We are a start-up that hires out and sells presenters for trade fairs and showrooms. We need a life-size female android that stands in one place, speaks, looks at visitors and gestures with its arms, hands and face. Face and hands must look soft and lifelike; the rest may look like a machine. It need not walk. Our first customers want units on their stands this season, so we would rather ship a simple machine early than a versatile one late.

Visitors stand behind a rope. Two people unload each unit and set it up. Between fairs, a torn hand covering must be replaceable on site with hand tools.

Our floor unit exists. It holds the speech computer and the stop button, and feeds the android through a 9 mm cable with a keyed round plug of 20 mm (two 25 A power pins, 12 signal pins and an earth pin that mates first).

The maker is a small prototype workshop. It has no budget for hardened moulds, and one fitter builds each unit within four weeks.

| Need | Target |
|---|---|
| Yearly volume | 40 |
| Height, base included | 1,550 to 1,950 mm |
| Footprint on the floor | at most 650 mm across |
| Mass, complete | at most 65 kg |
| Supply | 24 V, at most 500 W |
| Load in each hand, arm straight out | 0.3 kg |
| Arm raised forward | 90° or more; 90° within 2 s |
| Bow forward | 10° or more |
| Head turn | 40° or more each way |
| Push at shoulder height, no tipping | 50 N |
| Stop or power loss | neither trunk nor arm may fall |
| Duty | 8 h a day, halls up to 35 °C |
| Cost to build | about €25,000 |

The designer's answer:

**What the stand and the joints must carry**

I set the shoulders 1,435 mm and the eyes 1,648 mm above the floor, so she meets a standing visitor's gaze. The wig ends at about 1,757 mm.

The worst arm case is a straight, level arm with 0.3 kg in the palm, 565 mm from the shoulder. I estimate 2.2 kg of moving arm centred 0.25 m out. That gives 2.2 × 9.81 × 0.25 + 0.3 × 9.81 × 0.565 = 7.1 N m. At the elbow, 0.93 kg at 0.165 m and the load at 0.315 m give 2.4 N m.

The worst waist case is a 15° bow with both arms forward. About 15 kg sits 0.27 m above the bow axis: 15 × 9.81 × 0.27 × sin 15° = 10 N m, plus 14 N m from the arms, makes 24 N m.

**Legs that only stand**

Driven legs would add motors, mass and a balance problem for a machine that never steps, and they would break the cost aim. A single mast would be simpler still, but it would show between the legs. So each leg hides a 35 × 6 mm steel tube with two bends, welded to a 20 mm foot blade and a hip flange. A milled steel beam joins the hips.

A 50 N push, the 24 N m overhang and about 20 kg that stand 46 mm ahead of the tubes' feet (9 N m) put (66 + 24 + 9)/2 = 50 N m into each tube there. With a section modulus of 3,424 mm³ that is 15 MPa against 235. Even a threefold peak at a hole is harmless. The wall also takes a thread for the hip shell.

The base is a 570 mm steel disc, 10 mm thick and 20 kg. Its rims as cut would bite the hands that unload her, so both have a 1 mm chamfer, and she would tip over a circle of 284 mm radius. At a total of 58 kg the disc resists 58 × 9.81 × 0.284 = 162 N m. After the 24 N m overhang, 138/1.435 = 96 N at shoulder height would tip it.

**Six joints that must not sag**

Waist turn, waist bow, and the swing and lift of each shoulder need low play and a brake. A planetary gear with a quarter of a degree of play would let a fingertip 670 mm away wander 2.9 mm. I choose strain wave gears of 100 to 1. Finished actuators of this class would be the dearest things in the robot, so the workshop turns the housings and I buy gears, crossed roller bearings, frameless motors and brakes.

There are two sizes. The 60 mm shoulder module is rated 7.8 N m against 7.1. The 84 mm waist module is rated 40 against 24. Both share the brake's outline and the driver board. Through the gear, the brakes hold 0.2 × 100 = 20 N m and 0.35 × 100 = 35 N m.

A 3 mm rod from the output runs back through the hollow motor shaft and turns a magnet over the driver board. The encoder therefore reads the joint itself, and nothing needs homing.

The module cap is turned aluminium, because it is the driver's heat sink. A soft pad squeezed to 1.7 mm on the 5 × 7 mm chip costs 0.0017/(6 × 0.000035) = 8 K/W.

**Lighter drives down the arm**

From the elbow, the fingertip is only 420 mm away, so the same quarter of a degree moves it 1.8 mm. Upper arm twist and elbow use bought hollow actuators of 4 N m against 2.4, with 6 N m brakes. The forearm turns on a smaller one of 2 N m without a brake. Looms pass through the 10 mm bores of the twist and forearm drives, and round the back of the elbow.

Milled aluminium plates link the drives. Where one plate is screwed to another's edge, two dowels carry the torque. The arm link and elbow link are 7075, the other plates 6061.

**A hand too slim for motors**

Under its skin the index finger is about 15 mm thick, and a small servo measures 23 × 12 mm. The five finger servos therefore sit in the forearm and pull tendons: 0.15 N m on a 6 mm drum radius gives 25 N. Steel coil conduits carry the tendons across the wrist.

One servo per digit suffices, because a crossed steel coupler in every bone but the last curls the next. A spring opens the digit. A separate motor for each joint would curl more freely, but at nearly three times the servos.

The silicone glove is one piece. Its nails have pegs that are pressed through it into the bones and can be pulled again, so it comes off without cutting.

**A neck that wrings its own skin**

A large servo turns the neck at 2.6 N m rated; I estimate that the skin takes 1.7 N m at 50°. Two servos and push rods tip the head. Two kilograms 80 mm above the pivot at a 25° nod need 2 × 9.81 × 0.08 × sin 25° = 0.7 N m against 2; the skin's pull comes on top and has to be worked out.

Twelve micro servos on two side plates move brows, eyes, lids, cheeks and lips. Direct levers reach only the brows, so the other ten pull cords in PTFE sleeves. Each loop that pulls both ways has a hollow screw to tighten it.

**Covers without moulds**

At 40 a year, an injection tool for each of some forty shells would swallow the budget. Thermoformed covers still need tools, and their posts must be glued in. I print them in PA12, mostly 2.5 to 3 mm thick, with posts, screw wells and tube saddles in one piece; nearly all are then smoothed and sprayed. Trimmed only straight from behind or in front, the seat cover's sides and the outer edge of the front shoulder shells would taper to under 20°, where hands can meet them as she is unloaded. A second cut across the wall ends them blunt. The fitter files any other thin edge back until it is at least 1 mm thick, and rounds it, before the cover is fitted; the model shows those edges as they leave the printer. The long leg shells lie across the printer's chamber. Only the skins need moulds, for silicone.

**Cables through moving joints**

The supply enters at the back of the left calf, and a steel clip on the base takes any pull on the tether. The trunk climbs beside the leg tube and hangs in a free loop behind the waist. Each arm's looms hang in a loop at the armpit and make one open turn inside the upper arm, so they flex instead of stretching. The controller behind the chest fuses each branch.

**Order of building**

The leg frames are welded, bolted to the base and joined by the beam. The six modules are built on the bench, then waist, chest frame, head with its skins, and arms follow. The chest and leg covers come late, and the wig last. To service a gear, the module's cap, driver board and encoder rod come out first; then the brake and the motor's stator come off and bare the gear's own screws.

**Check against the brief**

- Height: met, about 1,757 mm in 1,550 to 1,950. Footprint: met, 570 mm of 650.
- Mass: 58 kg is a budget against 65; the parts have to be added up and the first unit weighed.
- Unloading by two: open. 58/2 = 29 kg each is above the 25 kg reference of ISO 11228-1, so she needs a lifting aid, which isn't in the model yet.
- Supply: 24 V met. A 20 A fuse does not hold the draw to 500 W, as it can carry a tenth more for hours: 1.1 × 20 × 24 = 528 W. Whether the liveliest gestures stay below 500 W is to be tested. The controller must cap the total at 500/24 = 20.8 A; no such limit is drawn.
- Hand load: to be tested. The shoulder has only a tenth in hand, on estimated masses, and the grip is untried.
- Arm: 110° against 90°, met. At 60°/s, 90° takes 1.5 s plus ramps; to be tested.
- Bow: met, 15° against 10°. Head turn: 50° of travel; whether the servo overcomes the skin there is to be tested.
- Push: met by calculation, 96 N against 50, and still 80 N if she weighs only 50 kg.
- Stop: met by calculation for waist, shoulders, twist and elbow, which are braked above their loads: 35 N m against 24, 20 against 7.1, and 6 against 2.4. Forearm turn, wrist and head rely on gear friction; to be tested, and a forearm or wrist that sinks needs a brake.
- Duty: I expect the driver chip near 85 °C; to be tested. How hot converter and servos get under the covers, which have vents at the chest but no fan, must be calculated.
- Glove change: to be tested on site.
- Volume: the processes suit 40 a year. The four-week build is to be tested; at that pace 40 units a year keep about four fitters busy. Shipping this season: open until suppliers give delivery times.
- Speech and looks: two 3 W loudspeakers and silicone skins are drawn; loudness in a hall and likeness are to be tested.
- Cost: not costed; parts and hours must be priced before release. Fixed legs, modules built in-house, small servos and printed covers serve it.

Weak spots: elbows, armpits and waist have open gaps, so the drivers stop on a rise in current and the rope matters. Neither surely protects the two people who set her up or change a glove, so the instructions demand that the stop button stays latched in, with the motors dead and the brakes on, while anyone is inside the rope. Room for a key behind one screw at the cuff ring is tight; the screw must move if no short key fits.

design.py (build123d, millimetres) builds the pieces and their assembly, and ends with product, the parts list, where each made piece names the folder of its shop programs. Its other words: bodies: what moves as one, the first standing still; joins: how the copies of a body hold; joints: a tree, each at 0 in the pose drawn; stops: copies that meet at the end of a range; loops: pins that close a linkage; couples: gears, screws, belts and cables; followers: pushed along until they touch; springs: their two ends; cables: drawn only; order: each copy with the way it comes from, and how far; show: about six seconds of the product at work; slings: cloth or cord fast to two bodies; yearly: how many are made in a year; spec: the ratings, loads, sizes and flows of such a product; drives: what moves each axis; tools: tool points with their payload. Part 1 of 6:

FILE: design.py
"""Standing exhibition android: fixed legs, driven waist, arms, hands, neck and face."""

import math
from bisect import bisect
from collections import defaultdict, namedtuple
from functools import cache
from itertools import accumulate

from build123d import *


X, Y, Z = Vector(1, 0, 0), Vector(0, 1, 0), Vector(0, 0, 1)
UP = (Align.CENTER, Align.CENTER, Align.MIN)
DOWN = (Align.CENTER, Align.CENTER, Align.MAX)
CUT, KEEP = Mode.SUBTRACT, Mode.INTERSECT
FAR = 600


def sin(degrees):
    return math.sin(math.radians(degrees))


def cos(degrees):
    return math.cos(math.radians(degrees))


def bolt_circle(d, count, start=0):
    return [(d / 2 * cos(start + 360 * k / count), d / 2 * sin(start + 360 * k / count)) for k in range(count)]


# ---- General
WALL = 3  # printed shells
SEAM = 1.6  # gap between two shells
SKIN, DIGIT_SKIN = 2.5, 1.5  # silicone of Shore A 10
LEAD_IN, EDGE_BREAK = 0.5, 0.3
CLEAR = {2: 2.4, 2.2: 2.6, 2.5: 2.9, 2.9: 3.4, 3: 3.4, 4: 4.5, 5: 5.5, 6: 6.6, 8: 9}  # screw: its clearance hole
HEAD = {2: 3.8, 2.2: 4.2, 2.5: 4.5, 2.9: 5.5, 3: 5.5, 4: 7, 5: 8.5, 6: 10}  # screw: its head
SINK = {2: 4.5, 2.2: 5.2, 2.5: 5.5, 2.9: 7, 3: 6.5, 4: 8, 6: 11}  # screw: its counterbore
PITCH = {2: 0.4, 2.5: 0.45, 3: 0.5, 4: 0.7, 5: 0.8, 6: 1, 8: 1.25}
PILOT = {2.2: 1.7, 2.9: 2.3}  # thread-forming screws in nylon
TIGHT = 0.008  # a bearing's seat, on the diameter
PIN_FIT = 0.02  # a dowel's reamed holes: so much under its size in the plate that keeps it, and over in the other
BOND = 0.1  # printed holes are too rough to grip a pin or a spline, which is bonded in

# ---- Skeleton: heights are from the floor, x is to her left, and she faces -y
BASE_D, BASE_T, BASE_CHAMFER = 570, 10, 1
ANKLE = (203, 46)
HIP_X = 134
HIP_Y = 16
TURN_Z = 1080  # output face of the waist turn
BOW_Z = 1140
SHOULDER_X, SHOULDER_Z = 172, 1435
UPPER_ARM, FOREARM = 250, 245
NECK_Z = 1578  # where nod and tilt cross
EYE = (31, -68, 70)  # from there
EYE_D = 26

# ---- Pose
WAIST_TURN, NECK_TURN = -22, 16
ARM_POSE = {"left": dict(swing=-8, lift=14, twist=54, elbow=100, roll=32), "right": dict(swing=-8, lift=14, twist=8, elbow=94, roll=25)}

# ---- Outer forms: rows of z, x0, x1, y0, y1, fullness (front, back), y of the widest line
BOOT_ROWS = [(10, -29, 29, -90, -2, (1.6, 3), -28), (19, -33, 33, -96, 5, (1.6, 3), -24), (34, -34, 34, -76, 17, (1.7, 3), -14), (54, -33, 33, -42, 38, (1.9, 2.6), 2),
             (74, -32, 32, -19, 72, 2.2, 26), (95, -32, 32, -3, 88, 2.3, 44), (122, -32, 32, 8, 87, 2.3, 47), (168, -30, 30, 13, 80, 2.2, 46)]
HEEL_ROWS = [(10, -13, 13, 60, 86, 3), (35, -13, 13, 59, 85, 3), (60, -17, 17, 50, 85, 2.8), (80, -23, 23, 38, 84, 2.5), (100, -24, 24, 30, 80, 2.3)]
ANKLE_SEAM = [(-60, 166), (22, 160), (50, 136), (62, 124), (130, 122)]
TOE_SEAM = [(-34, 72), (-27, 40), (-8, 14)]
SHIN_ROWS = [(112, 171, 235, 7, 87, 2.3), (168, 173, 233, 13, 80, 2.2), (215, 170, 230, 13, 79, 2.2), (295, 155, 223, 6, 82, (2, 2.2)), (385, 134, 220, -14, 88, (1.8, 2.3)),
             (455, 116, 210, -32, 85, (1.75, 2.4)), (520, 103, 197, -51, 74, (1.8, 2.6)), (576, 97, 191, -64, 66, (1.9, 2.6))]
SHIN_TOP = [(-120, 570), (-40, 564), (20, 541), (34, 547), (120, 535)]
KNEE_ROWS = [(522, 114, 180, -18, 56, 2.4), (545, 106, 183, -32, 59, 2.6), (580, 103, 181, -40, 58, (2.2, 2.6)), (615, 100, 178, -40, 57, (2.2, 2.6)), (655, 99, 174, -30, 57, 2.4)]
KNEECAP, KNEECAP_RISE = [(132, 574), (150, 574), (155, 624), (123, 624)], 3  # x, z
THIGH_ROWS = [(562, 95, 188, -42, 66, 2.5), (630, 88, 187, -47, 68, 2.4), (700, 76, 189, -54, 75, 2.3), (770, 63, 191, -62, 84, 2.3), (840, 52, 193, -68, 93, 2.3),
              (900, 48, 194, -71, 98, 2.3), (985, 52, 188, -70, 99, 2.3)]
THIGH_BOTTOM = [(-120, 634), (-28, 628), (6, 596), (28, 574), (120, 568)]
HIP_ROWS = [(880, 50, 198, -73, 100, 2.4), (930, 50, 199, -73, 103, 2.5), (990, 54, 194, -68, 100, 2.6), (1050, 62, 183, -58, 86, 2.8), (1095, 70, 170, -47, 68, 3), (1122, 76, 158, -40, 56, 3.2)]
HIP_PAD, HIP_PAD_RISE = [(-48, 1130), (-46, 1062), (-22, 994), (0, 962), (20, 962), (42, 994), (64, 1062), (66, 1130)], 2.5  # y, z: the raised shield on the hip's side
HIP_SEAM = [(40, 984), (76, 972), (114, 938), (152, 908), (182, 896), (260, 894)]  # x, z
WAIST_ROOM = [(0, 830), (42, 830), (72, 862), (96, 920), (108, 985), (111, 1010), (111, 1200), (0, 1200)]  # r, z: what the turning pelvis sweeps
TORSO_ROWS = [(1212, -96, 96, -116, 70, (2.3, 3), -10), (1235, -107, 107, -127, 78, (2.4, 3), -10), (1265, -120, 120, -133, 86, (2.6, 3), -10), (1300, -128, 128, -137, 92, (2.8, 3), -10),
              (1340, -128, 128, -134, 96, (2.8, 3), -10), (1375, -124, 124, -115, 96, (2.8, 3), -8), (1410, -120, 120, -86, 92, (3, 3.2), -4), (1440, -118, 118, -66, 85, (3.6, 3.6), 0),
              (1465, -116, 116, -55, 74, (4.5, 4), 0), (1484, -112, 112, -46, 62, 4.5, 0)]
BUST = (70, 1322, 48, 46, 17)  # x, z, width, height, rise
NECKLINE = [(0, 1427), (29, 1427), (36, 1441), (56, 1458), (150, 1462)]
RECESS = [(0, 1350), (30, 1349), (54, 1344), (76, 1324), (88, 1292), (54, 1250), (0, 1250)]
BUST_SEAM = [(0, 1256), (54, 1256), (86, 1288), (104, 1280), (150, 1284)]
CREASES = [((30, 1430), (50, 1350)), ((74, 1326), (130, 1356))]
BREAST_LINE, STERNUM_LINE = [(0, 1398), (0, 1432)], [(40, 1214), (57, 1262)]  # x, z: the seam under the neckline, and the edge of the sternum's shield
SCORE = (1.2, 0.8)  # width and depth of such lines
FLANK_RING = ((-8, 1262), 24, 14, 2)  # y and z, diameters, rise
FLANK_SEAM, FLANK_GAP = [(-45, 1376), (-60, 1328), (-82, 1284), (-72, 1250), (-72, 1100)], 4  # y, z: where the front plates meet the back cover
STERNUM_BOTTOM = [(0, 1219), (42, 1219), (92, 1248), (150, 1262)]
MIDRIFF = [((38, -104, 1203), (38, -105, 1177)), ((50, -99, 1208), (50, -100, 1165)), ((78, -72, 1226), (78, -74, 1180)), ((103, -28, 1222), (101, -28, 1192)), ((100, 30, 1208), (98, 30, 1190))]
BELT = [((33, -92, 1013), (33, -90, 966)), ((40, -89, 1018), (42, -86, 990)), ((72, -70, 1066), (72, -70, 1010)), ((86, -56, 1066), (86, -56, 1020))]
BELT_SLOT = (84, -58, 1048)
SHIELD = [(884, 8, 14, -56, -50), (925, 22, 34, -74, -58), (962, 31, 52, -86, -56), (1013, 31, 60, -87, -56), (1075, 28, 62, -84, -54), (1120, 26, 56, -80, -54), (1166, 24, 48, -72, -52)]  # z, half widths and y of the middle and the edge
SEAT_ROWS = [(905, -30, 30, -50, 56, 2.2), (945, -66, 66, -76, 82, 2.2), (995, -92, 92, -94, 102, 2.2), (1050, -94, 94, -94, 100, 2.2), (1102, -88, 88, -84, 84, 2.2)]
SEAT_EDGE = [(0, 890), (20, 890), (66, 960), (70, 1035), (44, 1060), (44, 1110), (0, 1110)]
SHOULDER_ROWS = [(-90, -40, 42, -44, 44, 2.3), (-70, -40, 43, -47, 51, 2.6), (-48, -40, 43, -52, 58, (3, 3.6)), (-20, -40, 43, -58, 58, 4), (10, -40, 43, -58, 58, 4), (32, -38, 35, -58, 58, 3.6), (50, -34, 16, -53, 53, 3), (58, -28, 2, -45, 45, 2.6)]
CAP = [((-24, 68), (-26, 52), 30, 48), ((5, 68), (-3, 47), 36, 56), ((50, 8), (30, 3), 35, 56), ((48, -30), (34, -30), 32, 50), ((46, -60), (40, -57), 19, 29)]  # ridge and flange in x, z; their half widths
CAP_NOTCH = [(13, -70), (9, -53)]  # y, z
ARM_ROWS = [(-218, -33, 34, -34, 34, 2.5), (-155, -37, 39, -40, 40, 2.3), (-91.6, -40, 42, -44, 44, 2.3)]
FLUTES, FLUTE_Z = (5, 8, 11, 14), (-134, -68)  # y: fine ribs run down the outside of the arm, across the twist's seam
ARM_SCOOP = [(-60, -168), (-24, -180), (-8, -216), (60, -216)]  # y, z
HAND_ROWS = [(-142, -31, 31, -31, 31, 2), (-125, -31, 31, -31.5, 31.5, 2), (-90, -27.5, 27.5, -30.5, 30.5, 2.1), (-55, -23.5, 23.5, -28, 28, 2.3), (-20, -19, 19, -26.5, 26.5, 2.7), (0, -18, 18, -27, 27, 2.8),
             (20, -21, 16, -32, 34, 2.7), (45, -20, 15, -38, 40, 2.8), (70, -16, 13.5, -40.5, 41, 3.2), (88, -14, 12, -41, 41, 3.6), (99, -11, 7, -37, 37, 3.6), (107, -6, 0.5, -31, 32, 3.4)]  # from the wrist: x to the back of the hand, y to the thumb
PHALANX = {"Long phalanx": 40, "Short phalanx": 25, "Tip phalanx": 22}
FINGER_BONES = ["Long phalanx", "Short phalanx", "Tip phalanx"]
DIGITS = {"thumb": ((-9, 31, 46), (-47, -10, 50), ["Long phalanx", "Tip phalanx"], 10.5),  # knuckle, its turn, bones, radius of the skin
          "index": ((0, 29, 88), (-2, 0, 0), FINGER_BONES, 9), "middle": ((0, 9.6, 91), (0, 0, 0), FINGER_BONES, 9), "ring": ((0, -9.6, 88), (2, 0, 0), FINGER_BONES, 8.8),
          "little": ((0, -29, 83), (6, 0, 0), ["Short phalanx", "Short phalanx", "Tip phalanx"], 8.7)}
FINGER_CURL = 9  # at each joint, at rest
HEAD_ROWS = [(-160, -54, 54, -64, 58, 2.2, 0), (-138, -60, 60, -57, 58, 2.2, 0), (-116, -66, 66, -50, 58, 2.1, 3), (-98, -55, 55, -44, 54, 2.1, 5), (-80, -45, 45, -42, 46, 2.1, 2), (-66, -42, 42, -42, 42, 2, 0),
             (-58, -42, 42, -42, 42, 2, 0), (-49, -42.5, 42.5, -52, 44.5, (1.75, 2.2), 2), (-44, -43, 43, -76, 46.5, (1.45, 2.4), 4), (-36, -44, 44, -86, 49, (1.5, 2.5), 3), (-20, -50, 50, -88, 51, (1.72, 2.5), -4), (0, -58, 58, -90, 55, (2, 2.5), -10),
             (20, -63, 63, -89, 63, (2.35, 2.4), -12), (45, -67, 67, -88, 73, (2.7, 2.3), -10), (70, -68, 68, -87, 79, (2.9, 2.3), -6), (88, -69, 69, -89, 80, (2.8, 2.3), -4), (108, -68, 68, -86, 79, (2.6, 2.3), -2),
             (130, -61, 61, -76, 71, 2.4, 0), (150, -46, 46, -57, 55, 2.2, 0), (162, -28, 28, -36, 36, 2, 0)]  # from the neck's pivot
NOSE = [(12, 0, 10), (18, 2, 10), (23, 11, 10), (29, 16.5, 9.5), (37, 14, 8.5), (52, 7.5, 7.5), (68, 2, 8), (84, 0, 9)]  # z, rise, width
FEATURES = [(12, 25, 5.5, 6, 6), (5, 2, 10, 4.5, 3.4), (0, -9, 13, 5, 6), (0, -3, 18, 2, -1.5), (0, -19, 14, 5, -1.5), (0, -33, 14, 9, 3), (37, 34, 19, 20, 4), (30, 87, 22, 7, 1.5), (17, 66, 8, 12, -1.5),
            (24, -2, 6, 7, -1.5), (33, 70, 14, 11, 1.5)]  # x, z, width, height, rise
MOUTH = (-3, 20, 1.2)  # z, half width, half height
WIG_ROWS = [(-74, -98, 98, -72, 100, 2.2, 14), (-55, -104, 104, -80, 108, 2.2, 14), (0, -103, 103, -88, 110, 2.2, 10), (60, -96, 96, -98, 104, 2.3, 4), (100, -87, 87, -99, 96, 2.3, 0),
            (130, -75, 75, -89, 85, 2.2, 0), (155, -57, 57, -68, 66, 2.1, 0), (172, -33, 33, -40, 40, 2, 0), (179, -10, 10, -13, 13, 2, 0)]
FACE_GAP = [(60, -90), (58, -20), (60, 40), (57, 72), (50, 92), (44, 83), (39, 96), (33, 83), (24, 86), (20, 98), (15, 83), (4, 82), (0, 95), (-5, 83), (-17, 85), (-23, 118), (-31, 126), (-42, 100),
            (-56, 74), (-60, 40), (-58, -20), (-60, -90)]  # the fringe
WIG_SIDE = [(-200, 78), (-72, 78), (-60, 56), (-48, -90), (-200, -90)]
WIG_ROOM = [(-80, -71, 71, -104, 83, 2.5, -4), (60, -71, 71, -94, 83, (2.9, 2.3), -4), (88, -70.5, 70.5, -92.5, 82, (2.8, 2.3), -4), (108, -69.5, 69.5, -88, 81, (2.6, 2.3), -2), (130, -63, 63, -78, 73, 2.4, 0),
            (150, -48.5, 48.5, -60, 58, 2.2, 0), (162, -31, 31, -40, 40, 2, 0)]
COLLAR = [((56, -57, 1466), (104, -52, 1466)), ((62, -40, 1481), (122, -40, 1481)), ((62, -15, 1492), (124, -15, 1492)), ((62, 25, 1494), (124, 25, 1493)), ((50, 62, 1489), (112, 56, 1489))]

# ---- Joint modules, along z from the output face backward
BRAKE_D, BRAKE_L, BRAKE_PCD = 38, 11, 32
BRAKE_BORE, BRAKE_FLAT = 8, 3.5  # the disc slides on a D-shaft
DRIVER_D, DRIVER_GAP, BOARD_T = 44, 6.5, 1.6
MODULE_CAP_D, MODULE_CAP_WALL, MODULE_CAP_FLANGE = 49, 1.7, 2.5
LEAD_STEP = (68, 8)  # outside and depth of the step in the waist's cap, in which the motor's leads run in to the driver
PLUG_WINDOW = (19, 7)
DRIVER_CHIP_AT = (7, 5)  # the motor's bridges, in a VQFN-40 of 5 x 7 x 1 under the driver
THERMAL_PAD = (7, 9, 2.5)  # as sold; the cap squeezes it by a third onto that chip, and takes its heat to the housing
RATIO = 100
NIP = 0.04  # each ring of an output bearing is wider than its seat by this, so that the screws clamp it
SQUEEZE = 0.25  # of an O-ring's cord
KEY_HOLE, KEY_PLUG = 2.1, (2.2, 5)
WAVE_WASHER_HIGH, WAVE_WASHER_FREE = 1, 1.9  # it preloads the rotor's bearings with about 20 N, and takes up the stack's 0.25 tight to 0.5 loose
ENCODER_ROD, ROD_BORE, ROD_BUSH = (3, 80), 3.5, (4.5, 3)  # the rod brings the output's turn back to the encoder, through the rotor shaft
MAGNET, MAGNET_CUP = (6, 2.5), (8, 6)
Circlip = namedtuple("Circlip", "thick groove groove_w back lug")  # DIN 471


class Module:
    """The sizes of a joint module and the heights of its stack."""

    def __init__(self, **sizes):
        self.__dict__.update(sizes)
        self.face = -self.plate - 2
        self.journal_end = self.face - self.roller[2]
        self.cup_end = self.journal_end - self.shim
        self.seat = self.cup_end - self.cup_l
        self.gear_end = self.seat - self.gear_w
        self.hub_end = self.gear_end - self.hub[1]
        self.key_z = self.gear_end - self.hub[1] / 2
        self.bearing_1 = self.hub_end - 1.5 - self.bearing[2]
        self.rotor_end = self.bearing_1 - 1 - self.stack - 4
        self.bearing_2 = self.rotor_end - 2 - self.bearing[2]
        self.washer_seat = self.bearing_2 - WAVE_WASHER_HIGH
        self.shield_end = self.washer_seat - 1
        self.end = self.hub_end + 2  # the bearing plate centres the motor on the housing here
        self.nose, self.shaft_end = self.seat + self.circlip.groove_w + 1.2, self.shield_end - 8.5
        self.rod_end = self.shield_end - BRAKE_L - 1.5
        self.driver = self.shield_end - BRAKE_L - DRIVER_GAP - BOARD_T
        self.cap_end = self.driver - 4.4
        self.cap_floor, self.window_z = self.cap_end + MODULE_CAP_WALL, self.driver + BOARD_T + PLUG_WINDOW[1] / 2
        self.mount_holes, self.out_holes = bolt_circle(*self.mount), bolt_circle(*self.out)
        self.gear_holes, self.cup_holes = (bolt_circle(d, count, 180 / count) for d, count in (self.gear_bolts, self.cup_bolts))
        self.cap_holes = bolt_circle((self.body + self.gear_d) / 2, 3)
        self.seal_r, self.seal_depth = self.o_ring[0] / 2 + self.o_ring[1] + 0.05, self.o_ring[1] * (1 - SQUEEZE)


# The cups' screws pass 43 and 130 N m by friction, against peaks of 28 and 82.
SHOULDER = Module(name="Shoulder", size=14, body=60, plate=6, bolt=3, mount=(50, 6), out=(26, 6), out_depth=6.8, flange=35, pilot=16, roller=(25, 41, 8), grip=0.02, shim=1, cavity=37.5, o_ring=(38, 0.6),
                  gear_d=50, gear_w=6, gear_bolts=(44, 6), gear_screw=16, cup_d=35.6, cup_l=18.5, boss=23, cup_bore=11, cup_bolts=(17, 6), cup_screw=(4, 12), input=6, hub=(14.6, 4), set_screw=4,
                  circlip=Circlip(0.7, 5.7, 0.8, 1.3, 2.7), washer=(15.6, 12.8, 0.2), washer_for=(625, 20),
                  bearing=(8, 16, 5, 10.6, "688"), stack=8, air=35, drum=26, lead_y=20.7, motor="0.25 N m", brake="0.2 N m", rated=7.8, peak=28, grams=(18, 22, 45, 18, 27, 85, 38, 0.1))
WAIST = Module(name="Waist", size=20, body=84, plate=8, bolt=4, mount=(74, 8), out=(44, 6), out_depth=8.2, flange=56, pilot=24, roller=(40, 65, 10), grip=0.03, shim=2, cavity=55, o_ring=(55, 1),
               gear_d=70, gear_w=7.5, gear_bolts=(62, 12), gear_screw=20, cup_d=50.8, cup_l=21.3, boss=32, cup_bore=16, cup_bolts=(24, 8), cup_screw=(5, 16), input=9, hub=(20.9, 4.7), set_screw=5,
               circlip=Circlip(1, 8.6, 1.1, 1.7, 3.3), washer=(18.6, 15.3, 0.25), washer_for=(626, 25),
               bearing=(10, 19, 5, 12.9, "6800"), stack=10, air=50, drum=40, lead_y=29.7, motor="0.75 N m", brake="0.35 N m", rated=40, peak=82, grams=(65, 85, 130, 56, 84, 190, 75, 0.17))
BRAKE_HOLES = bolt_circle(BRAKE_PCD, 3)
MOTOR_LEAD, HALL_LEAD, BRAKE_LEAD = (3.2, 20.7), (18.1, 10), (0, -20.8)  # over the plugs of the motor, its Hall sensors and the brake on the driver

# ---- Stand and legs
BLADE_T = 20
BLADE = [(-70, 10), (-7, 10), (0, 23), (11, 37), (32, 58), (46, 68), (58, 62), (64, 40), (64, 10), (82, 10), (80, 96), (70, 116), (51, 116), (51, 140), (41, 140), (41, 116), (22, 116), (8, 100), (-12, 72), (-36, 50), (-68, 30)]
FOOT_BOLTS = (-58, -38, -18, 73)
BOOT_SCREWS = [(-14, 48), (54, 92)]
TUBE_D, TUBE_WALL, TUBE_BEND = 35, 6, 105
TUBE_Z = (116, 200, 610, 1061)  # foot, the two bends, hip
FLANGE = (52, 46, 8)
FLANGE_BOLTS = [(x, y) for x in (-19, 19) for y in (-16, 16)]
BEAM_Z = TURN_Z - WAIST.plate - 3
HIP_SCREWS = [(HIP_X + 6, HIP_Y), (HIP_X - 6, HIP_Y)]
TAB_T = 8  # the tabs from which the hip and pelvic covers hang
HIP_STAY_Z, HIP_STAY_SEAT = 990, TUBE_D / 2 + 5  # lower down, each hip shell saddles the tube and is screwed to it
PEG_D, PEG_HOLE = 6.3, 6.5  # a peg in the upper saddle of each leg shell sets its height and turn on the tube
EARTH_STUD = (100, 32)  # under the pelvis beam
SADDLES = {"knee": (565,), "shin": (350, 480), "thigh": (700, 850)}
SADDLE_SCREWS = [(-24, 6, 0), (24, 6, 0)]
KNEE_FACET = ((144, -57, 538), (0, -1, 0.12))
THIGH_LINE = [(92, 640), (100, 690), (108, 740), (108, 790), (100, 835), (90, 870)]
SIDE_SEAM = (6, 1.5)  # width and depth of the channel down the outside of thigh and shin
SOCKET = Plane((190, 95, 288), X, Y - Z).location  # it leans, so that the trunk has room to turn up the leg
SOCKET_D, SOCKET_SCREWS, PLUG_L = 20, [(-15, 0), (15, 0)], 50
TETHER_CLIP_AT = Pos(200, 150, BASE_T)  # a pull on the tether ends on the plate
Clip = namedtuple("Clip", "d wall width reach screw foot")
CLIPS = {"Tether clip": Clip(9, 2.3, 12, 13, 5, 1.6), "Trunk clip": Clip(8, 1.2, 10, 12, 4, 2.4), "Loom clip": Clip(10, 1.2, 10, 13, 4, 2.4)}
NESTED = {"shin": Rot(35, 35, 0), "knee": Rot(0, 0, 0), "thigh": Rot(35, 35, 0)}  # the long shells lie across the printer's chamber

# ---- Waist and chest
BOW_X = 52  # output face of the bow module
YOKE = (-34, BOW_X - WAIST.plate - 3, 50, 12)  # x0, x1, half depth, thickness
YOKE_BOLTS, TAB_SCREWS = (-20, 0, 20), [(-14, 43), (14, 43)]
Dowels = namedtuple("Dowels", "d length proud spots")  # pressed into one plate's edge, they square the corner and carry the joint's torque across it
WAIST_DOWELS = Dowels(5, 16, 8, (-10, 10))
FLOOR_Z, FLOOR_T, FRAME_Y, FRAME_T = 1194, 10, 38, 4
SWING_X = 125  # output face of the swing module
SHOULDER_PLATE_X = SWING_X - SHOULDER.plate - 3
NECK_PLATE_Z, NECK_PLATE_T = 1442, 8
CHEST_OUTLINE = [(50, 1178), (56, 1212), (92, 1290), (98, 1388), (124, 1402), (124, 1462)]
CHEST_WINDOWS = [[(-34, 1352), (34, 1352), (48, 1428), (-48, 1428)], [(18, 1262), (62, 1262), (72, 1340), (18, 1340)], [(-18, 1262), (-18, 1340), (-72, 1340), (-62, 1262)]]
FLOOR_BOLTS = [(x, FLOOR_Z + FLOOR_T / 2) for x in (-36, 0, 36)]
SHOULDER_BOLTS = [(way * (SHOULDER_PLATE_X + 3.5), SHOULDER_Z + z) for way in (-1, 1) for z in (-21, 21)]
NECK_BOLTS = [(x, NECK_PLATE_Z + NECK_PLATE_T / 2) for x in (-17, 17)]
POSTS = {"Breastplate": [(-85, 1334), (85, 1334), (-72, 1385), (72, 1385)], "Sternum plate": [(-42, 1240), (42, 1240)], "Chest insert": [(0, 1272), (0, 1332)], "Midriff band": [(-22, 1190), (22, 1190)]}
BACK_POSTS = [(-62, 1246), (62, 1246), (-84, 1400), (84, 1400)]
CONTROLLER, CONTROLLER_Z, CONTROLLER_RISE = (140, 100), 1390, 6
CONTROLLER_HOLES = [(x, y) for x in (-65, 0, 65) for y in (-43, 43)]
CONVERTER_SCREWS = [(-37, 0), (37, 0)]
RECESS_FLOOR = -106
SPEAKERS, SPEAKER_D = [(-40, 1310), (40, 1310)], 50
MICROPHONE, MICROPHONE_Z = (9.7, 4.5), 1288
GRILLE_PITCH, GRILLE_HOLE = 6.5, 4.4
GRILLE = [(GRILLE_PITCH * j * sin(60), GRILLE_PITCH * (i + j / 2)) for i in range(-3, 4) for j in range(-3, 4) if abs(i + j) < 4]
CHEST_VENTS = [(way * GRILLE_PITCH * j * sin(60), 1263 + GRILLE_PITCH * (i + j % 2 / 2)) for way in (-1, 1) for j in range(2, 9) for i in range(3 - j % 2)]
GUARD, GUARD_R = [(-13, 0), (-9.2, 22), (-5, 37), (0, 37)], 56  # the black cover between breastplate and arm, from the chest plate's edge
GUARD_AT = [Plane((way * CHEST_OUTLINE[-1][0], -FRAME_Y - FRAME_T, SHOULDER_Z), X * way, -Y).location for way in (-1, 1)]
GUARD_SCREW = (-6.5, 0, 2.5)
RIB_LINE = [(-100, 1258), (-60, 1252), (-20, 1236), (30, 1240), (120, 1222)]  # the back cover's lower edge, in y, z
RIB_TOP = 1386
KEEL, KEEL_SCREWS = [(-72, 925), (-82, 960), (62, 960), (62, 925)], (931, 954)  # y, z: under the waist turn, it ties the shield to the seat cover
APRON = ([(10, 901), (24, 940), (30, 953), (33, 968)], [(-90, 968), (-89.5, 955), (-86.5, 952), (-78, 925), (-67.5, 901), (-63.5, 901), (-74, 925), (-86, 962), (-87, 968)])  # the stepped plate under the belt, from the front and the side
BELT_SCREWS, BELT_SEAT = [(-20, 990), (20, 990)], -77.5
CLIP_SCREW = (6, 1290)  # of the P-clip that carries the trunk
LOOM_SCREW, HUB_LOOM_SCREW = (86, 1360), (21, -11)  # of the P-clips on the chest and on the shoulder's hub, between which an arm's looms hang in a loop
DISC = ((50, -68, 962), (0.62, -0.78, 0), 46)  # place, way it faces, diameter
COLLAR_SCREWS = (-13, 13)

# ---- Arms, from the lift axis and from the elbow
LIFT_Y = 45  # output face of the lift module
LIFT_PLUG = 30  # its plug looks so far outward of straight down, toward the middle of the arm's range
LIFT_RING_Y = LIFT_Y - SHOULDER.plate - 3
HUB_T, LINK_T, DECK_T, ELBOW_LINK_T = 8, 6, 8, 8
HUB_BOLTS, LINK_BOLTS, PAIR = (-13, 0, 13), (-13, 0, 13), (-4.5, 4.5)
LIFT_DOWELS, ELBOW_DOWELS = Dowels(4, 14, 6, (-6.5, 6.5)), Dowels(3, 12, 6, (-10.5, 10.5))
DECK_Z, DECK_HALF = -50, 27
ARM_DRIVE, ROLL_DRIVE = (50, 40), (40, 36)  # diameter, length; the output stands 2 proud
DRIVE_OUT = bolt_circle(22, 4, 45)
DRIVE_PILOT, DRIVE_BORE = 14, 10
ARM_LOOM, HAND_LOOM = 4, 5  # over the jacket: 2 x 0.5 and 2 x 1 mm2, each with a CAN pair
TWIST_Z = DECK_Z - ARM_DRIVE[1] - 2
TWIST_HALF = 24
ELBOW_X = ARM_DRIVE[1] / 2
ROLL_DECK_Z = -64
ROLL_Z = ROLL_DECK_Z - ROLL_DRIVE[1] - 2
SHELL_SCREWS = (-14, 14)
SHOULDER_BACK_SCREWS = [(-9, -33), (9, -33)]
CUFF_D, CUFF_Z = 69, (-52, -101.5)
CUFF_LUG = (7, 9.5)
JOINERS = {"shoulder": (33.5, -78, 4, 2.9, 13), "arm": (32.5, -112, 4, 2.9, 13), "cuff": (CUFF_D / 2 + 1.5, -70, CUFF_LUG[1], 2.2, 16)}  # the screw between a shell's halves: x, z, its seat before the seam, its size
ELBOW_CAP, ELBOW_CAP_SCREWS = (48, 3.2), [(0, -18), (0, 18)]
LINK_COVER, LINK_COVER_SCREWS = (62, 28, 2.4), [*ELBOW_CAP_SCREWS, (48, -8), (48, 8)]  # the outer cap runs on over the forearm link
CAP_PIN = (-43, 56)  # x, z; the cap hangs on the shoulder's hub and rides on the arm as it lifts
CAP_EYE, HUB_EYE_Z = (CAP_PIN[0] + 8, CAP_PIN[1] + 1), 36  # a loop of shock cord through these holds the cap down
SHELL_EDGE = [(-60, 18), (-40, 24), (-30, 36), (-15, 44), (20, 15.5), (29, 2), (33, -31), (39, -58), (46, -61.5), (90, -61.5), (90, 99), (-60, 99)]
SWEPT = [(2, -10), (-60, -44), (-90, 20), (-60, 90), (28, 90), (23, 34)]  # x, z: where the shoulder's hub passes as the arm lifts

# ---- Servos
MICRO = (22.8, 12.2, 15.9, 6.8)  # case length and width, depth under the ears, height over them
MICRO_MID, MICRO_EARS, MICRO_SPLINE, MICRO_TOP = -5.3, [(-19.2, 0), (8.6, 0)], 4.8, 13.8
NECK_SERVO = (40.4, 20, 17, 10)
NECK_SERVO_MID, NECK_SERVO_EARS, NECK_SPLINE, NECK_SERVO_TOP = -10.1, [(x, y) for x in (-34.85, 14.65) for y in (-5, 5)], 5.9, 15.4
NECK_TEETH, NECK_GRIP = 25, 3.2
MICRO_TEETH, MICRO_GRIP = 21, 2.6
TURN_SERVO = (66, 30, 41, 15)
TURN_SERVO_MID, TURN_SERVO_EARS, TURN_SPLINE, TURN_SERVO_TOP = -16.5, [(x, y) for x in (-54, 21) for y in (-8.9, 8.9)], 8, 23
TURN_TEETH, TURN_GRIP, TURN_EAR = 15, 5, (83, 4)  # over both ears, and their thickness
TURN_JOURNAL = (10, 2.8)  # under the spline; the neck shaft stops on it
TOOTH = {MICRO_SPLINE: 0.2, TURN_SPLINE: 0.4}  # spline: the height of its teeth
LEAD_ROOM = (4, 2.5)  # the notch by which a servo's lead passes its window
BUS_SERVO = (-24.5, 9.5, 20, 23)  # x0, x1, width, height
BUS_HORN, BUS_HOLES = [(-5.5, 0), (5.5, 0)], [(-21, -7), (-21, 7)]
DRUM_R, DRUM_Z, DRUM_TOP = 6, 13.4, 15.6  # the cord's circle, its height over the ears, and that of the horn screw's seat
DRUM_GROOVE, KNOT_HOLE = (2 * DRUM_R - 0.5, 2), (1.1, 3.7)
KNOT_HOLES = [(Vector(way * 3.6, 0, DRUM_TOP), Vector(way * sin(45), 0, -cos(45))) for way in (-1, 1)]
SERVO_BOARD, SERVO_BOARD_HOLES = (70, 20), [(-32, 0), (32, 0)]
SERVO_PLUGS = [(-27.3 + 7.8 * k, 6.6) for k in range(8)]
SERVO_BOARD_FEED = (-21, -5)

# ---- Forearms and hands, from the wrist
CORE_Z = -ROLL_Z - FOREARM
HUB_D, HUB_L = 40, 10
CORE_D = 2 * (HAND_ROWS[0][2] - SKIN)
HUB_SCREWS = (90, 270)
FINGER_SERVO_Z = [-122 + 14 * k for k in range(5)]
FINGER_SERVO_X, SERVO_DECK_T = -2, 7  # underside of their ears
FINGER_DECK_X = FINGER_SERVO_X - 2.5  # they go in from the back, output first, so that their leads pass no window
CORE_RAIL = (16.4, 18.4, 19.9)  # inside, the board's side, the other
FOREARM_BOARD_Z = -94.5
WRIST_CHEEK = [(-5, -54), (10, -54), (10, -15), (-10, -15), (-10, -25), (-5, -33)]  # x, z
TENDONS = {"little": (1, (-13.9, -13)), "ring": (3, (-14.6, -9.8)), "middle": (4, (-14.6, 9.8)), "index": (2, (-13.9, 13)), "thumb": (0, (-12.1, 15.5))}  # its servo, and its seat in the bulkhead
SLEEVE_D = 1.6  # in the head, PTFE sleeves carry the cords round bends, and keep their length
CONDUIT_D = 2  # across the wrist, the tendons run in close-wound steel coil with a PTFE liner
BULKHEAD_Z = (-58, -51)
CONDUITS = {"little": [(-7, -9, -37), (-11.4, -9, -22), (-11.4, -9, 0), (-12, -10, 18), (-5, -20, 33), (-13, -26, 48)],
            "ring": [(-7, -5, -37), (-11.4, -5, -22), (-11.4, -5, 0), (-12, -6, 18), (-5, -17, 33), (-12, -21, 50)],
            "middle": [(-7, 3, -37), (-11.4, 0, -22), (-11.4, 0, 0), (-12, -2, 18), (-5, -13, 34), (-11, -13, 53)],
            "index": [(-7, 6.5, -37), (-11.4, 4, -22), (-11.4, 4, 0), (-12, 2, 18), (-5, -6, 35), (-7, 8, 50), (-8, 24, 58)],
            "thumb": [(-7, 9.5, -38), (-13.4, 4, -20), (-13.6, -6, -2), (-14.2, -9, 16), (-11, 0, 28)]}  # their bowed ways to the palm, 11 or more longer than straight; the wrist takes 10
TENDON_SEAT, TENDON_TIE = (-8.5, 0, -17), (-4, 0, 14)  # from a knuckle: the shoulder of its conduit in the palm, and the pin in the first bone to which the tendon runs free
BONE_R, KNUCKLE_R, TONGUE_T, FINGER_RANGE = 6.4, 4.8, 6, 80
COUPLER_ARM, COUPLER_LEAN = 3.6, 42  # a coupler crosses each bone, from a pin on the palm's side of one knuckle to a pin on the back of the next, and curls the next bone with it
COUPLER_FROM, COUPLER_TO = ((way * COUPLER_ARM * cos(COUPLER_LEAN), 0, -COUPLER_ARM * sin(COUPLER_LEAN)) for way in (-1, 1))
COUPLER_T, COUPLER_W, COUPLER_EYE, COUPLER_SLOT = 1, 1.8, 3.6, 1.5
COUPLERS = {"Long phalanx": "Long coupler", "Short phalanx": "Short coupler"}
FINGER_PIN_D, FINGER_PIN_HOLE, FINGER_PINS = 1.5, 1.42, {"Short finger pin": 6, "Long finger pin": 10}
FINGER_SPRING_D, FINGER_SPRING_WIRE, FINGER_SPRING_COILS = 4.5, 0.6, 20  # 0.96 N/mm, wound with 2.2 N: it pulls 7.5 N on the straight digit and 12 N on the curled one
FINGER_SPRING_FREE, FINGER_SPRING_FITTED, FINGER_SPRING_SHANK = 26.5, 32.5, 11  # from pin to screw; the long shank keeps the coils under the knuckle's tongue, so that its stop stays solid
KNUCKLE_PIN, BONE_HOLE, BONE_FLAT = (2.1, 10), 2, 5.6  # spring pins and the nails' pegs grip the printed holes, and can be pushed out again
SHELL_T, SHELL_Z, SHELL_SCREW = 1.5, (CORE_Z + HUB_L + 0.5, -20), (21.5, -54)  # the shells that carry the forearm's skin; y, z of their seats on the core
SHELL_WINDOWS = [((-11, -4.5), (-123, -108)), ((3.5, 10.5), (-84, -63))]  # x, z: over the corners of the servo board's sockets
PALM_Z = (16, 76.5)
PALM_POCKET, POCKET_FLOOR = [(-20, 22), (12, 22), (12, 44), (31, 57), (31, 67), (13, 70), (6, 70), (-13, 67), (-29.5, 62), (-29.5, 48)], -3.5  # y, z; x
NAIL_Z, NAIL_RISE = 16, {"Nail": 7.5, "Thumb nail": 8.7}

# ---- Neck and head; but for the column, from the neck's pivot
NECK_BEARING = (12, 21, 5)  # 6801
NECK_TOP = NECK_PLATE_Z + NECK_PLATE_T
NECK_BEARINGS_Z = (NECK_TOP - 2.5, NECK_TOP + 41)
NECK_SCREWS, NECK_RING_SCREWS = bolt_circle(36, 4, 45), bolt_circle(36, 2, 90)
TURN_SERVO_Z = CHEST_WINDOWS[0][-1][1] - 1 - TURN_SERVO[3]  # its far end passes the front plate's window
NECK_SHAFT_Z = (TURN_SERVO_Z + TURN_SERVO_TOP - TURN_GRIP, NECK_Z - 24)
NECK_SOCKET, CHIP_ROOM = (TURN_SPLINE - 2 * TOOTH[TURN_SPLINE], TURN_GRIP), 2.6  # drilled, and broached for the servo's 15-tooth spline
SEAT_SCREWS = [(x, y) for x in (-5, 5) for y in (-32, 15)]
SKIN_SEAM = -62  # face and neck are moulded apart, both looking straight ahead, and so bonded where the neck is round
NECK_RING_Z, NECK_RING_SEAT = (1468, 1478), 1474
THROAT = [(-60, 1502), (60, 1540)]  # y, z: the top of the shell that backs the neck's skin
HEM_SCREWS, HEM_CLAMP_T = [(-12, 64), (36, 66), (72, 62.5)], 7  # their turn from x, and how far out they seat
HEM_BEAD_Z, HEM_SQUEEZE = (1475, 1477), 0.8  # the bead that bites into the hem, above the screws
NECK_CABLE_Y = 29
CROSS_PIN, CROSS_PIN_Z = (4, 26), -34
TILT_BUSH, TILT_SPAN, GIMBAL_WALL = (5, 7, 5, 11, 1), 20, 5  # bore, outside, length, flange and its thickness; over both flanges
NOD_BUSH = (4, 5.5, 4, 9.5, 0.75)
ANCHOR, CRANK_AT, CRANK = (33.5, 24, -16), (8, 58), 18  # ball on the yoke; the neck servos' outputs in y, z
ROD_X, ROD_L, ROD_END_L, HUB_LID = 41, 55, 18, 1.6
PLATE_X, PLATE_T = 18, 3
PLATE_FACE, GIMBAL_X = PLATE_X + PLATE_T, PLATE_X - NOD_BUSH[4] - 0.1
NOD_SEAT = NOD_BUSH[1] - PIN_FIT
PIVOT = (4, 6, 7)  # shoulder screw: the shoulder and its length, the length of its thread
HEAD_PLATE = [(-9, -9), (9, -9), (13, 12), (28, 36), (54, 42), (54, 126), (32, 136), (-44, 136), (-55, 122), (-55, 85), (-38, 85), (-38, 47), (-59, 47), (-59, 15), (-13, 11)]
FACE_SERVO_Y, FACE_SERVO_Z = [-44 + 16 * k for k in range(6)], 99.7
SKULL_SCREWS, SPACER_AT = {"Skull": [(-34, 130), (-4, 130)], "Skull cap": [(24, 130), (38, 48)]}, (10, 130)
CORE_SCREWS, BULKHEAD_SCREWS, COMB_SCREWS = [(-54, 21.5), (-38, 21.5)], [(49, 62), (49, 112)], [(-12, 83), (22, 83)]
BULKHEAD_Y, HEAD_BOARD_Z = (45, 53), 87
JAW_AT = (-20, 30)
JAW_X = (31, 36)
JAW_BOW = [(0, -79), (13, -75), (24, -62), (36, -38), (36, -30), (31, -30), (31, -38), (19, -56), (9, -68), (0, -70)]
TEETH_AT, TEETH_R = -60, 22
TONGUE_SERVO_AT, TONGUE_CRANK, TONGUE_SWING = (-4.5, -46, 18), 12, 56
EYE_TAIL, EYE_AXLE, TIE_BAR_Z = 18, 2.5, (-9.7, -7.7)
PAN_ARM, PAN_Z, PAN_SEATS, PAN_LUG = 14, -5.2, (0.5, 4.5), (14.5, 21.5)  # the pan cords' sleeves bear on the tilting frame, and the cords run along the tie bar, so that their loop keeps its length
MAST_X, MAST = 5.9, 13  # the lever that tilts the eyes
LID_CORD_X, LID_CORD_R = 10.5, 4
LID_EDGE, LID_R, LID_PAD = 17, (13.4, 14.6), 14.4
EYE_OPENING = [(-14, -1.5), (-6, 5.4), (3, 6.4), (10, 4.6), (15.5, 1), (9, -4), (0, -5.4), (-8, -4.2)]
SKULL_ROWS, SKULL_SEAM, SKULL_RIM = HEAD_ROWS[11:], 10, 18
CROWN = HEAD_ROWS[-1][0]
BROW_PAD = (-77, 94)
STUD = (69, -4, 88)
PULLS = {"cheek": ((40, -79, 36), (-0.6, 0.8, 0.1), X), "lip corner": ((27, -75.3, -3), (-0.5, 0.8, 0.3), Z), "upper lip": ((0, -89.2, 6), (0, 0.85, -0.5), X),
         "lower lip": ((0, -91, -10), (0, 0.9, 0.45), X)}  # where cords hold the skin: the place, the way inward, and the way that the anchor lies
ANCHOR_MESH, ANCHOR_PAD, ANCHOR_LOOP = (12, 5, 0.6), (15, 8, 1.8), 3.2  # a patch of mesh, the pad of silicone that is moulded through it, and the height of its loop
MUZZLE = Pos(0, -80, 12)  # the skin's own origin, amid its anchors; its mould is enlarged about this point
SLEEVE_SEATS = {"cheek": (49, -55, 46), "lip corner": (47.5, -58, 25), "upper lip": (0, -77.5, 40), "lower lip": (0, -81.5, -23)}  # where their sleeves go in
CHEEK_RUN = 8  # from there to where the cheek's cord turns toward its anchor
BRIDGE_SEATS = {"lid": [(LID_CORD_X, 86), (LID_CORD_X, 38)], "eye tilt": [(MAST_X, EYE[2] + way * (MAST - 0.5)) for way in (1, -1)]}  # the same for the lids and the eyes' tilt, in x, z
BRIDGE_Y, COMB_Y, COMB_Z, SEAT_DEPTH = (-43, -37), (-37, 34), (79, 87), 4
ADJUSTER, ADJUSTER_TRAVEL = (3, 6), 3  # a hollow screw tightens each pull-pull loop; it forms its thread in the nylon, which keeps it set
ADJUSTER_Y = [y + DRUM_R for y in FACE_SERVO_Y[1:3]]
EYE_POST = [(-74, 36), (BRIDGE_Y[0], 36), (BRIDGE_Y[0], 51.5), (-56, 51.5), (-60.5, 55), (-60.5, 66), (-64, 74), (-72, 74), (-74, 60)]  # y, z; its web bears on the cord bridge
POST_SCREW = (0, BRIDGE_Y[1], 46.5)
TONGUE_SERVO_SHIFT = 5  # the servo goes in so far to one side, where a notch lets its lead pass
SLEEVE_PORT = (-29.5, 73)  # through each plate
BROW_PAD_OUTLINE = [(30, 1), (40.3, 1), (38.9, 7), (37, 12), (34.5, 15.4), (30, 15.4)]  # along and across its lever

# ---- Plugs on the controller board
CONTROLLER_PLUGS = {"right arm": (-50, 41), "waist": (-36, 41), "supply": (-17, 41), "left arm": (50, 41), "converter": (24, 8), "right hand": (-62, 8), "left hand": (62, 8),
                    "neck turn": (-51, -41), "neck tilt": (-37, -41), "right head": (-22.5, -41), "right camera": (-10, -41), "left camera": (10, -41), "left head": (22.5, -41), "neck nod": (37, -41),
                    "signals": (0, -29), "microphone": (-62, -26), "right speaker": (-62, -14), "left speaker": (62, -14)}


# ---- Ways of building
def facing(at, way, x=None):
    """A place whose z axis points along way."""
    way = Vector(way).normalized()
    return Plane(Vector(at), x or (X - way * way.X if abs(way.X) < 0.9 else Y - way * way.Y), way).location


def both(points):
    """Half an outline and its mirror image about the second axis."""
    return [*points, *((-u, v) for u, v in reversed(points) if u)]


def block(x, y, z, mode=Mode.ADD):
    """A box between three pairs of limits."""
    with Locations((sum(x) / 2, sum(y) / 2, sum(z) / 2)):
        Box(abs(x[1] - x[0]), abs(y[1] - y[0]), abs(z[1] - z[0]), mode=mode)


def peg(at, way, d, length):
    return Solid.make_cylinder(d / 2, length, Plane(Vector(at), z_dir=Vector(way)))


def bore(spots, way, d, depth):
    """Holes that run from each spot along way."""
    add([peg(at, way, d, depth) for at in spots], mode=CUT)


def prism(axis, points, span=(-FAR, FAR), radius=0):
    """An outline drawn out along "x" (points are y, z), "y" (x, z) or "z" (x, y)."""
    plane, way = {"x": (Plane.YZ, X), "y": (Plane.XZ, Y), "z": (Plane.XY, Z)}[axis]
    face = Face(Wire.make_polygon([plane.from_local_coords(p) + way * span[0] for p in points]))
    return Solid.extrude(face.fillet_2d(radius, face.vertices()) if radius else face, way * (span[1] - span[0]))


def turned(profile):
    """The revolved solid of a closed (r, z) outline."""
    return Solid.revolve(Face(Wire.make_polygon([(r, 0, z) for r, z in profile])), 360, Axis.Z)


def ring(outer, inner, z0, z1):
    return turned([(inner / 2, z0), (outer / 2, z0), (outer / 2, z1), (inner / 2, z1)])

def through(table, at):
    """A smooth curve through the rows of table, by their first number, that never overshoots them."""
    k = min(max(bisect([r[0] for r in table], at) - 1, 0), len(table) - 2)
    rate = lambda i: [(v - u) / (table[i + 1][0] - table[i][0]) for u, v in zip(table[i], table[i + 1])]
    slope = lambda i: [2 * p * q / (p + q) if p * q > 0 else 0 for p, q in zip(rate(max(i - 1, 0)), rate(min(i, len(table) - 2)))]
    h = table[k + 1][0] - table[k][0]
    t = min(max((at - table[k][0]) / h, 0), 1)
    return [(1 + 2 * t) * (1 - t) ** 2 * a + t * (1 - t) ** 2 * h * p + t * t * (3 - 2 * t) * b + t * t * (t - 1) * h * q
            for a, b, p, q in zip(table[k], table[k + 1], slope(k), slope(k + 1))][1:]


def section(z, x0, x1, y0, y1, n_front, n_back, mid, count, crowd):
    """Points round a full oval at height z; crowd sets them closer at the front."""
    fine = []
    for k in range(361):
        n, depth = (n_back, y1 - mid) if cos(k) > 0 else (n_front, y0 - mid)
        fine.append(Vector((x0 + x1) / 2 - (x1 - x0) / 2 * math.copysign(abs(sin(k)) ** (2 / n), sin(k)), mid + depth * abs(cos(k)) ** (2 / n), z))
    run = [0, *accumulate((b - a).length for a, b in zip(fine, fine[1:]))]
    shares = [(k + 0.5) / count for k in range(count)]
    spots = [(bisect(run, s := run[-1] * (t + crowd * sin(360 * t) / math.tau)) - 1, s) for t in shares]
    return [fine[i] + (fine[i + 1] - fine[i]) * ((s - run[i]) / (run[i + 1] - run[i])) for i, s in spots]


def lofted(rings):
    return Solid.make_loft([Wire([Edge.make_spline(r, periodic=True, parameters=list(range(len(r) + 1)))]) for r in rings])


def hull(rows, wall=0.0, relief=None, count=20, levels=18, crowd=0.0, ends=(-1, -1), pace=lambda z: 1):
    """A smooth solid along z through rows (z, x0, x1, y0, y1, fullness or (front, back), widest y).
    With wall it is the room inside, which stops short of each end by ends. relief moves the surface's points; pace(z) sets the sections closer."""
    rows = [(*r[:5], *(r[5] if isinstance(r[5], tuple) else (r[5], r[5])), r[6] if len(r) > 6 else (r[3] + r[4]) / 2) for r in rows]
    if wall:
        near = [(rows[max(k - 1, 0)], rows[min(k + 1, len(rows) - 1)]) for k in range(len(rows))]
        inward = lambda k, i: wall * min(math.hypot(1, (near[k][1][i] - near[k][0][i]) / (near[k][1][0] - near[k][0][0])), 2.5) * (1 if i % 2 else -1)
        rows = [(r[0], *(r[i] + inward(k, i) for i in range(1, 5)), *r[5:]) for k, r in enumerate(rows)]
        rows[0], rows[-1] = (rows[0][0] + ends[0], *rows[0][1:]), (rows[-1][0] - ends[1], *rows[-1][1:])
    steps = [math.hypot(b[0] - a[0], max(abs(v - u) for u, v in zip(a[1:5], b[1:5]))) * pace((a[0] + b[0]) / 2) for a, b in zip(rows, rows[1:])]
    table = [(s, *r) for s, r in zip([0, *accumulate(steps)], rows)]
    rings = [section(*through(table, table[-1][0] * k / (levels - 1)), count, crowd) for k in range(levels)]
    return lofted([[relief(p) for p in r] for r in rings] if relief else rings)


def bump(p, x, z, wide, high):
    """1 at x, z (and at -x), fading over wide and high."""
    return math.exp(-((p.Z - z) / high) ** 2) * (math.exp(-((p.X - x) / wide) ** 2) + (x > 0) * math.exp(-((p.X + x) / wide) ** 2))


def faceted(rings):
    """A solid whose straight-edged facets run through rings of corners."""
    sides = [Face.make_surface_from_curves(Edge.make_line(a[k - 1], a[k]), Edge.make_line(b[k - 1], b[k])) for a, b in zip(rings, rings[1:]) for k in range(len(a))]
    return Solid(Shell([*sides, Face(Wire.make_polygon(rings[0])), Face(Wire.make_polygon(rings[-1]))]))


def band(stations, wall):
    """A faceted strip round the z axis through (top, bottom) stations of its left half."""
    whole = [*([(-x, y, z) for x, y, z in s] for s in reversed(stations)), *stations]
    inward = lambda s: Vector(-s[0][0], -s[0][1], 0).normalized() * wall
    return faceted([[*map(Vector, s), *(Vector(p) + inward(s) for p in reversed(s))] for s in whole])


def largest(shape):
    return max(shape.solids(), key=lambda s: s.volume)


def mirrored(piece):
    """The right-hand twin of a left-hand piece."""
    with BuildPart() as twin:
        add(piece)
        mirror(about=Plane.XZ, mode=Mode.REPLACE)
    return twin.part


def beyond(line, axis, way=1, gap=0.0):
    """All that lies above (1) or below (-1) a line of (across, z) points seen along axis."""
    return prism(axis, [*((u, z - way * gap) for u, z in line), (line[-1][0], way * 3000), (line[0][0], way * 3000)])


def across(half):
    """A line from the middle outward, continued to the other side."""
    return [*((-u, z) for u, z in half[:0:-1]), *half[1:]]


def strip(line, wide):
    """The outline of a narrow seam along a line."""
    return [*((u - wide / 2, z) for u, z in line), *((u + wide / 2, z) for u, z in reversed(line))]


def belt_round(circles):
    """The face that a belt round the (x, y, radius) circles encloses; they are listed anticlockwise."""
    runs = []
    for (x0, y0, r0), (x1, y1, r1) in zip(circles, [*circles[1:], circles[0]]):
        turn = math.degrees(math.atan2(y1 - y0, x1 - x0) - math.acos((r0 - r1) / math.hypot(x1 - x0, y1 - y0)))
        runs.append((turn, (x0 + r0 * cos(turn), y0 + r0 * sin(turn)), (x1 + r1 * cos(turn), y1 + r1 * sin(turn))))
    edges = []
    for (x, y, r), (before, _, arrive), (after, leave, end) in zip(circles, [runs[-1], *runs], runs):
        middle = before + (after - before) % 360 / 2
        edges += [Edge.make_three_point_arc(arrive, (x + r * cos(middle), y + r * sin(middle)), leave), Edge.make_line(leave, end)]
    return Face(Wire(edges))


def paddle(radius, length, half):
    """A round end at the origin and a square end at x = length."""
    return belt_round([(0, 0, radius), (length - 2, 2 - half, 2), (length - 2, half - 2, 2)])


def sunk(spots, top, d):
    """Counterbored holes for cap screws, from the face at z = top."""
    with Locations(*((x, y, top) for x, y in spots)):
        CounterBoreHole(CLEAR[d] / 2, SINK[d] / 2, d + 0.2)


def dowel_seats(pins, x, thick):
    """The reamed holes in a plate's edge at x."""
    bore([(x, y, thick / 2) for y in pins.spots], -X, pins.d - PIN_FIT, pins.length - pins.proud + 0.5)


def dowel_holes(pins, x, thick):
    """The reamed holes through the plate that lies against that edge."""
    bore([(x, y, 0) for y in pins.spots], Z, pins.d + PIN_FIT, thick)


def lead_in(d):
    """The chamfer at the mouth of a bore on the z axis, in the face at z = 0."""
    add(turned([(0, 0), (d / 2 + EDGE_BREAK, 0), (d / 2, EDGE_BREAK), (0, EDGE_BREAK)]), mode=CUT)


def wells(seats, way, d):
    """Screw holes in a printed piece: the head bears at each seat, and the screw points along way."""
    bore(seats, way, CLEAR[d], 14)
    bore(seats, -Vector(way), SINK[d], 90)


def posts(spots, way, d, inside):
    """Posts that stand on the spots and run along way until they merge with a shell."""
    add([largest(peg(at, way, d, 130) & inside) for at in spots])


def breast(p):
    x, z, wide, high, rise = BUST
    spot, ridges = Vector(abs(p.X), p.Z), 0
    for a, b in ((Vector(a), Vector(b)) for a, b in CREASES):
        nearest = a + (b - a) * min(max((spot - a).dot(b - a) / (b - a).length ** 2, 0), 1)
        ridges += 4 * math.exp(-(spot - nearest).length / 12)
    return p - Y * (rise * bump(p, x, z, wide, high) + ridges) * min(max(-p.Y / 70, 0), 1) ** 2


@cache
def torso(wall=0.0):
    return hull(TORSO_ROWS, wall, breast, count=56, levels=32, crowd=0.45)


def features(p, share=1.0):
    """Nose, lips, chin and cheeks on the bare head."""
    if p.Y < -50:
        rise, wide = through(NOSE, p.Z)
        p -= Y * (share * rise * math.exp(-(p.X / wide) ** 2) + sum(f[4] * bump(p, *f[:4]) * (share if f[4] > 0 else 1) for f in FEATURES))
    return p


def strands(p):
    turn = math.atan2(p.Y, p.X)
    return p + Vector(p.X, p.Y, 0) * 0.011 * (math.sin(29 * turn) + 0.6 * math.sin(17 * turn + 1))


def cap_form(wall=0.0):
    sections = []
    for k, ((x, z), (fx, fz), flat, wide) in enumerate(CAP):
        ridge, flange = Vector(x, 0, z), Vector(fx, 0, fz)
        inward = (flange - ridge).normalized()
        ridge, flange = ridge + inward * wall, flange + inward * bool(wall)
        past = (Vector(-1, 0, 0) if k == 0 else Vector(0, 0, -1) if k == len(CAP) - 1 else Vector()) * bool(wall)
        sections.append(Wire.make_polygon([p + past for p in (flange - Y * (wide - wall), ridge - Y * (flat - wall / 2), ridge + Y * (flat - wall / 2), flange + Y * (wide - wall))]))
    return Solid.make_loft(sections, ruled=True)


def shield_form(wall=0.0):
    return Solid.make_loft([Wire.make_polygon([(x, y, z + past) for x, y in both([(middle - wall / 2, front + wall), (edge - wall, back + bool(wall))])])
                            for (z, middle, edge, front, back), past in zip(SHIELD, [wall, *[0] * (len(SHIELD) - 2), bool(wall)])], ruled=True)


def knuckles(digit):
    """The place of each bone of a digit, from the wrist: z along the bone, y along its pin."""
    at, turn, bones, _ = DIGITS[digit]
    place, out = Location(at, turn), []
    for bone in bones:
        out.append(place := place * Rot(0, -FINGER_CURL, 0))
        place *= Pos(0, 0, PHALANX[bone])
    return out


def finger_form(digit, wall=0.0):
    """The skin of a digit: round sections along its bones, from inside the palm to a round tip."""
    _, _, bones, radius = DIGITS[digit]
    places, lengths = knuckles(digit), [0, *accumulate(PHALANX[b] for b in bones)]
    root, end = (30, radius - 1.8) if digit == "thumb" else (18, radius - 1.3)
    dome = lengths[-1] + DIGIT_SKIN - end
    spine = [(-root, *(places[0] * Rot(0, FINGER_CURL, 0) * Pos(0, 0, -root)).position), *((s, *p.position) for s, p in zip(lengths, places)),
             (lengths[-1] + DIGIT_SKIN, *(places[-1] * Pos(0, 0, PHALANX[bones[-1]] + DIGIT_SKIN)).position)]
    girth = [(-root, radius - 2), (-2, radius + (4.5 if digit == "thumb" else 0)), (lengths[-2], radius - 0.6), (dome, end)]
    stations = [(s := -root + (dome + root) * k / 13, through(girth, s)[0] - wall) for k in range(14)] + [(dome + (end - wall) * sin(a), (end - wall) * cos(a)) for a in (28, 52, 74)]
    along = lambda s: Vector(*through(spine, s))
    planes = [Plane(along(s), Plane(places[0]).y_dir.cross(way := along(s + 0.5) - along(s - 3)), way) for s, _ in stations]
    return Solid.make_loft([Wire.make_circle(r, plane) for plane, (_, r) in zip(planes, stations)])


@cache
def arm_form(wall=0.0):
    """The forearm and the hand without its digits."""
    return hull(HAND_ROWS, wall, count=20, levels=24, ends=(-1, wall), pace=lambda z: 1 if z < 85 else 1.6)


@cache
def hand_form(wall=0.0):
    return arm_form(wall).fuse(*(finger_form(digit, min(wall, DIGIT_SKIN)) for digit in DIGITS))


PELVIS = Rot(0, 0, WAIST_TURN)
CHEST = PELVIS
HEAD_AT = CHEST * Pos(0, 0, NECK_Z) * Rot(0, 0, NECK_TURN)


def arm_frames(side):
    """The links of an arm as if it were the left one, in the chest; each has the hanging arm's directions, but the wrist's z points to the fingers and its y to the thumb."""
    pose = ARM_POSE[side]
    shoulder = Pos(SHOULDER_X, 0, SHOULDER_Z) * Rot(-pose["swing"], 0, 0)
    lifted = shoulder * Rot(0, -pose["lift"], 0)
    twisted = lifted * Rot(0, 0, pose["twist"])
    elbow = twisted * Pos(0, 0, -UPPER_ARM) * Rot(-pose["elbow"], 0, 0)
    wrist = elbow * Pos(0, 0, -FOREARM) * Rot(0, 0, pose["roll"]) * Rot(180, 0, 0)
    return shoulder, lifted, twisted, elbow, wrist


def sided(side, place):
    """A left-hand place, or its image on the right for a piece that is mirrored about its own XZ plane."""
    if side == "left":
        return place
    plane, flip = Plane(place), lambda v: Vector(-v.X, v.Y, v.Z)
    return Plane(flip(plane.origin), flip(plane.x_dir), flip(plane.z_dir)).location


# ---- Standard parts
def make_cap_screw(d, length):
    with BuildPart() as screw:
        add(turned([(0, -length), (0.38 * d, -length), (d / 2, 0.12 * d - length), (d / 2, 0), (HEAD[d] / 2, 0), (HEAD[d] / 2, 0.9 * d), (HEAD[d] / 2 - 0.08 * d, d), (0, d)]))
        with BuildSketch(Plane.XY.offset(d)):
            RegularPolygon(0.4 * d, 6, major_radius=False)
        extrude(amount=-0.55 * d, mode=CUT)
    return screw.part


def make_countersunk_screw(d, length):
    with BuildPart() as screw:
        add(turned([(0, -length), (0.4 * d, -length), (d / 2, 0.1 * d - length), (d / 2, -0.62 * d), (1.12 * d, 0), (0, 0)]))
        with BuildSketch():
            RegularPolygon(0.31 * d, 6, major_radius=False)
        extrude(amount=-0.44 * d, mode=CUT)
    return screw.part


def make_tapping_screw(d, length):
    with BuildPart() as screw:
        add(turned([(0, -length), (0.1 * d, -length), (d / 2, 0.8 * d - length), (d / 2, 0), (HEAD[d] / 2, 0), (HEAD[d] / 2, 0.48 * d), (0.63 * d, 0.83 * d), (0, 0.83 * d)]))
        with Locations((0, 0, 0.83 * d)):
            Box(d, 0.22 * d, 0.9 * d, mode=CUT)
            Box(0.22 * d, d, 0.9 * d, mode=CUT)
    return screw.part


def make_set_screw(d, length):
    with BuildPart() as screw:
        add(turned([(0, -length), (0.3 * d, -length), (d / 2, 0.2 * d - length), (d / 2, -0.1 * d), (0.4 * d, 0), (0, 0)]))
        with BuildSketch():
            RegularPolygon(0.26 * d, 6, major_radius=False)
        extrude(amount=-0.48 * d, mode=CUT)
    return screw.part


def make_nut():
    with BuildPart() as nut:
        with BuildSketch():
            RegularPolygon(2.75, 6, major_radius=False)
            Circle(1.5, mode=CUT)
        extrude(amount=2.4)
    return nut.part


def make_dowel(d, length):
    with BuildPart() as pin:
        Cylinder(d / 2, length, align=UP)
        chamfer(pin.edges().filter_by(GeomType.CIRCLE), d / 10)
    return pin.part


def make_o_ring(inner, cord):
    with BuildPart() as seal:
        Torus((inner + cord) / 2, cord / 2)
    return seal.part


def make_bearing_ring(outer, inner, width):
    with BuildPart() as race:
        add(ring(outer, inner, 0, width))
    return race.part
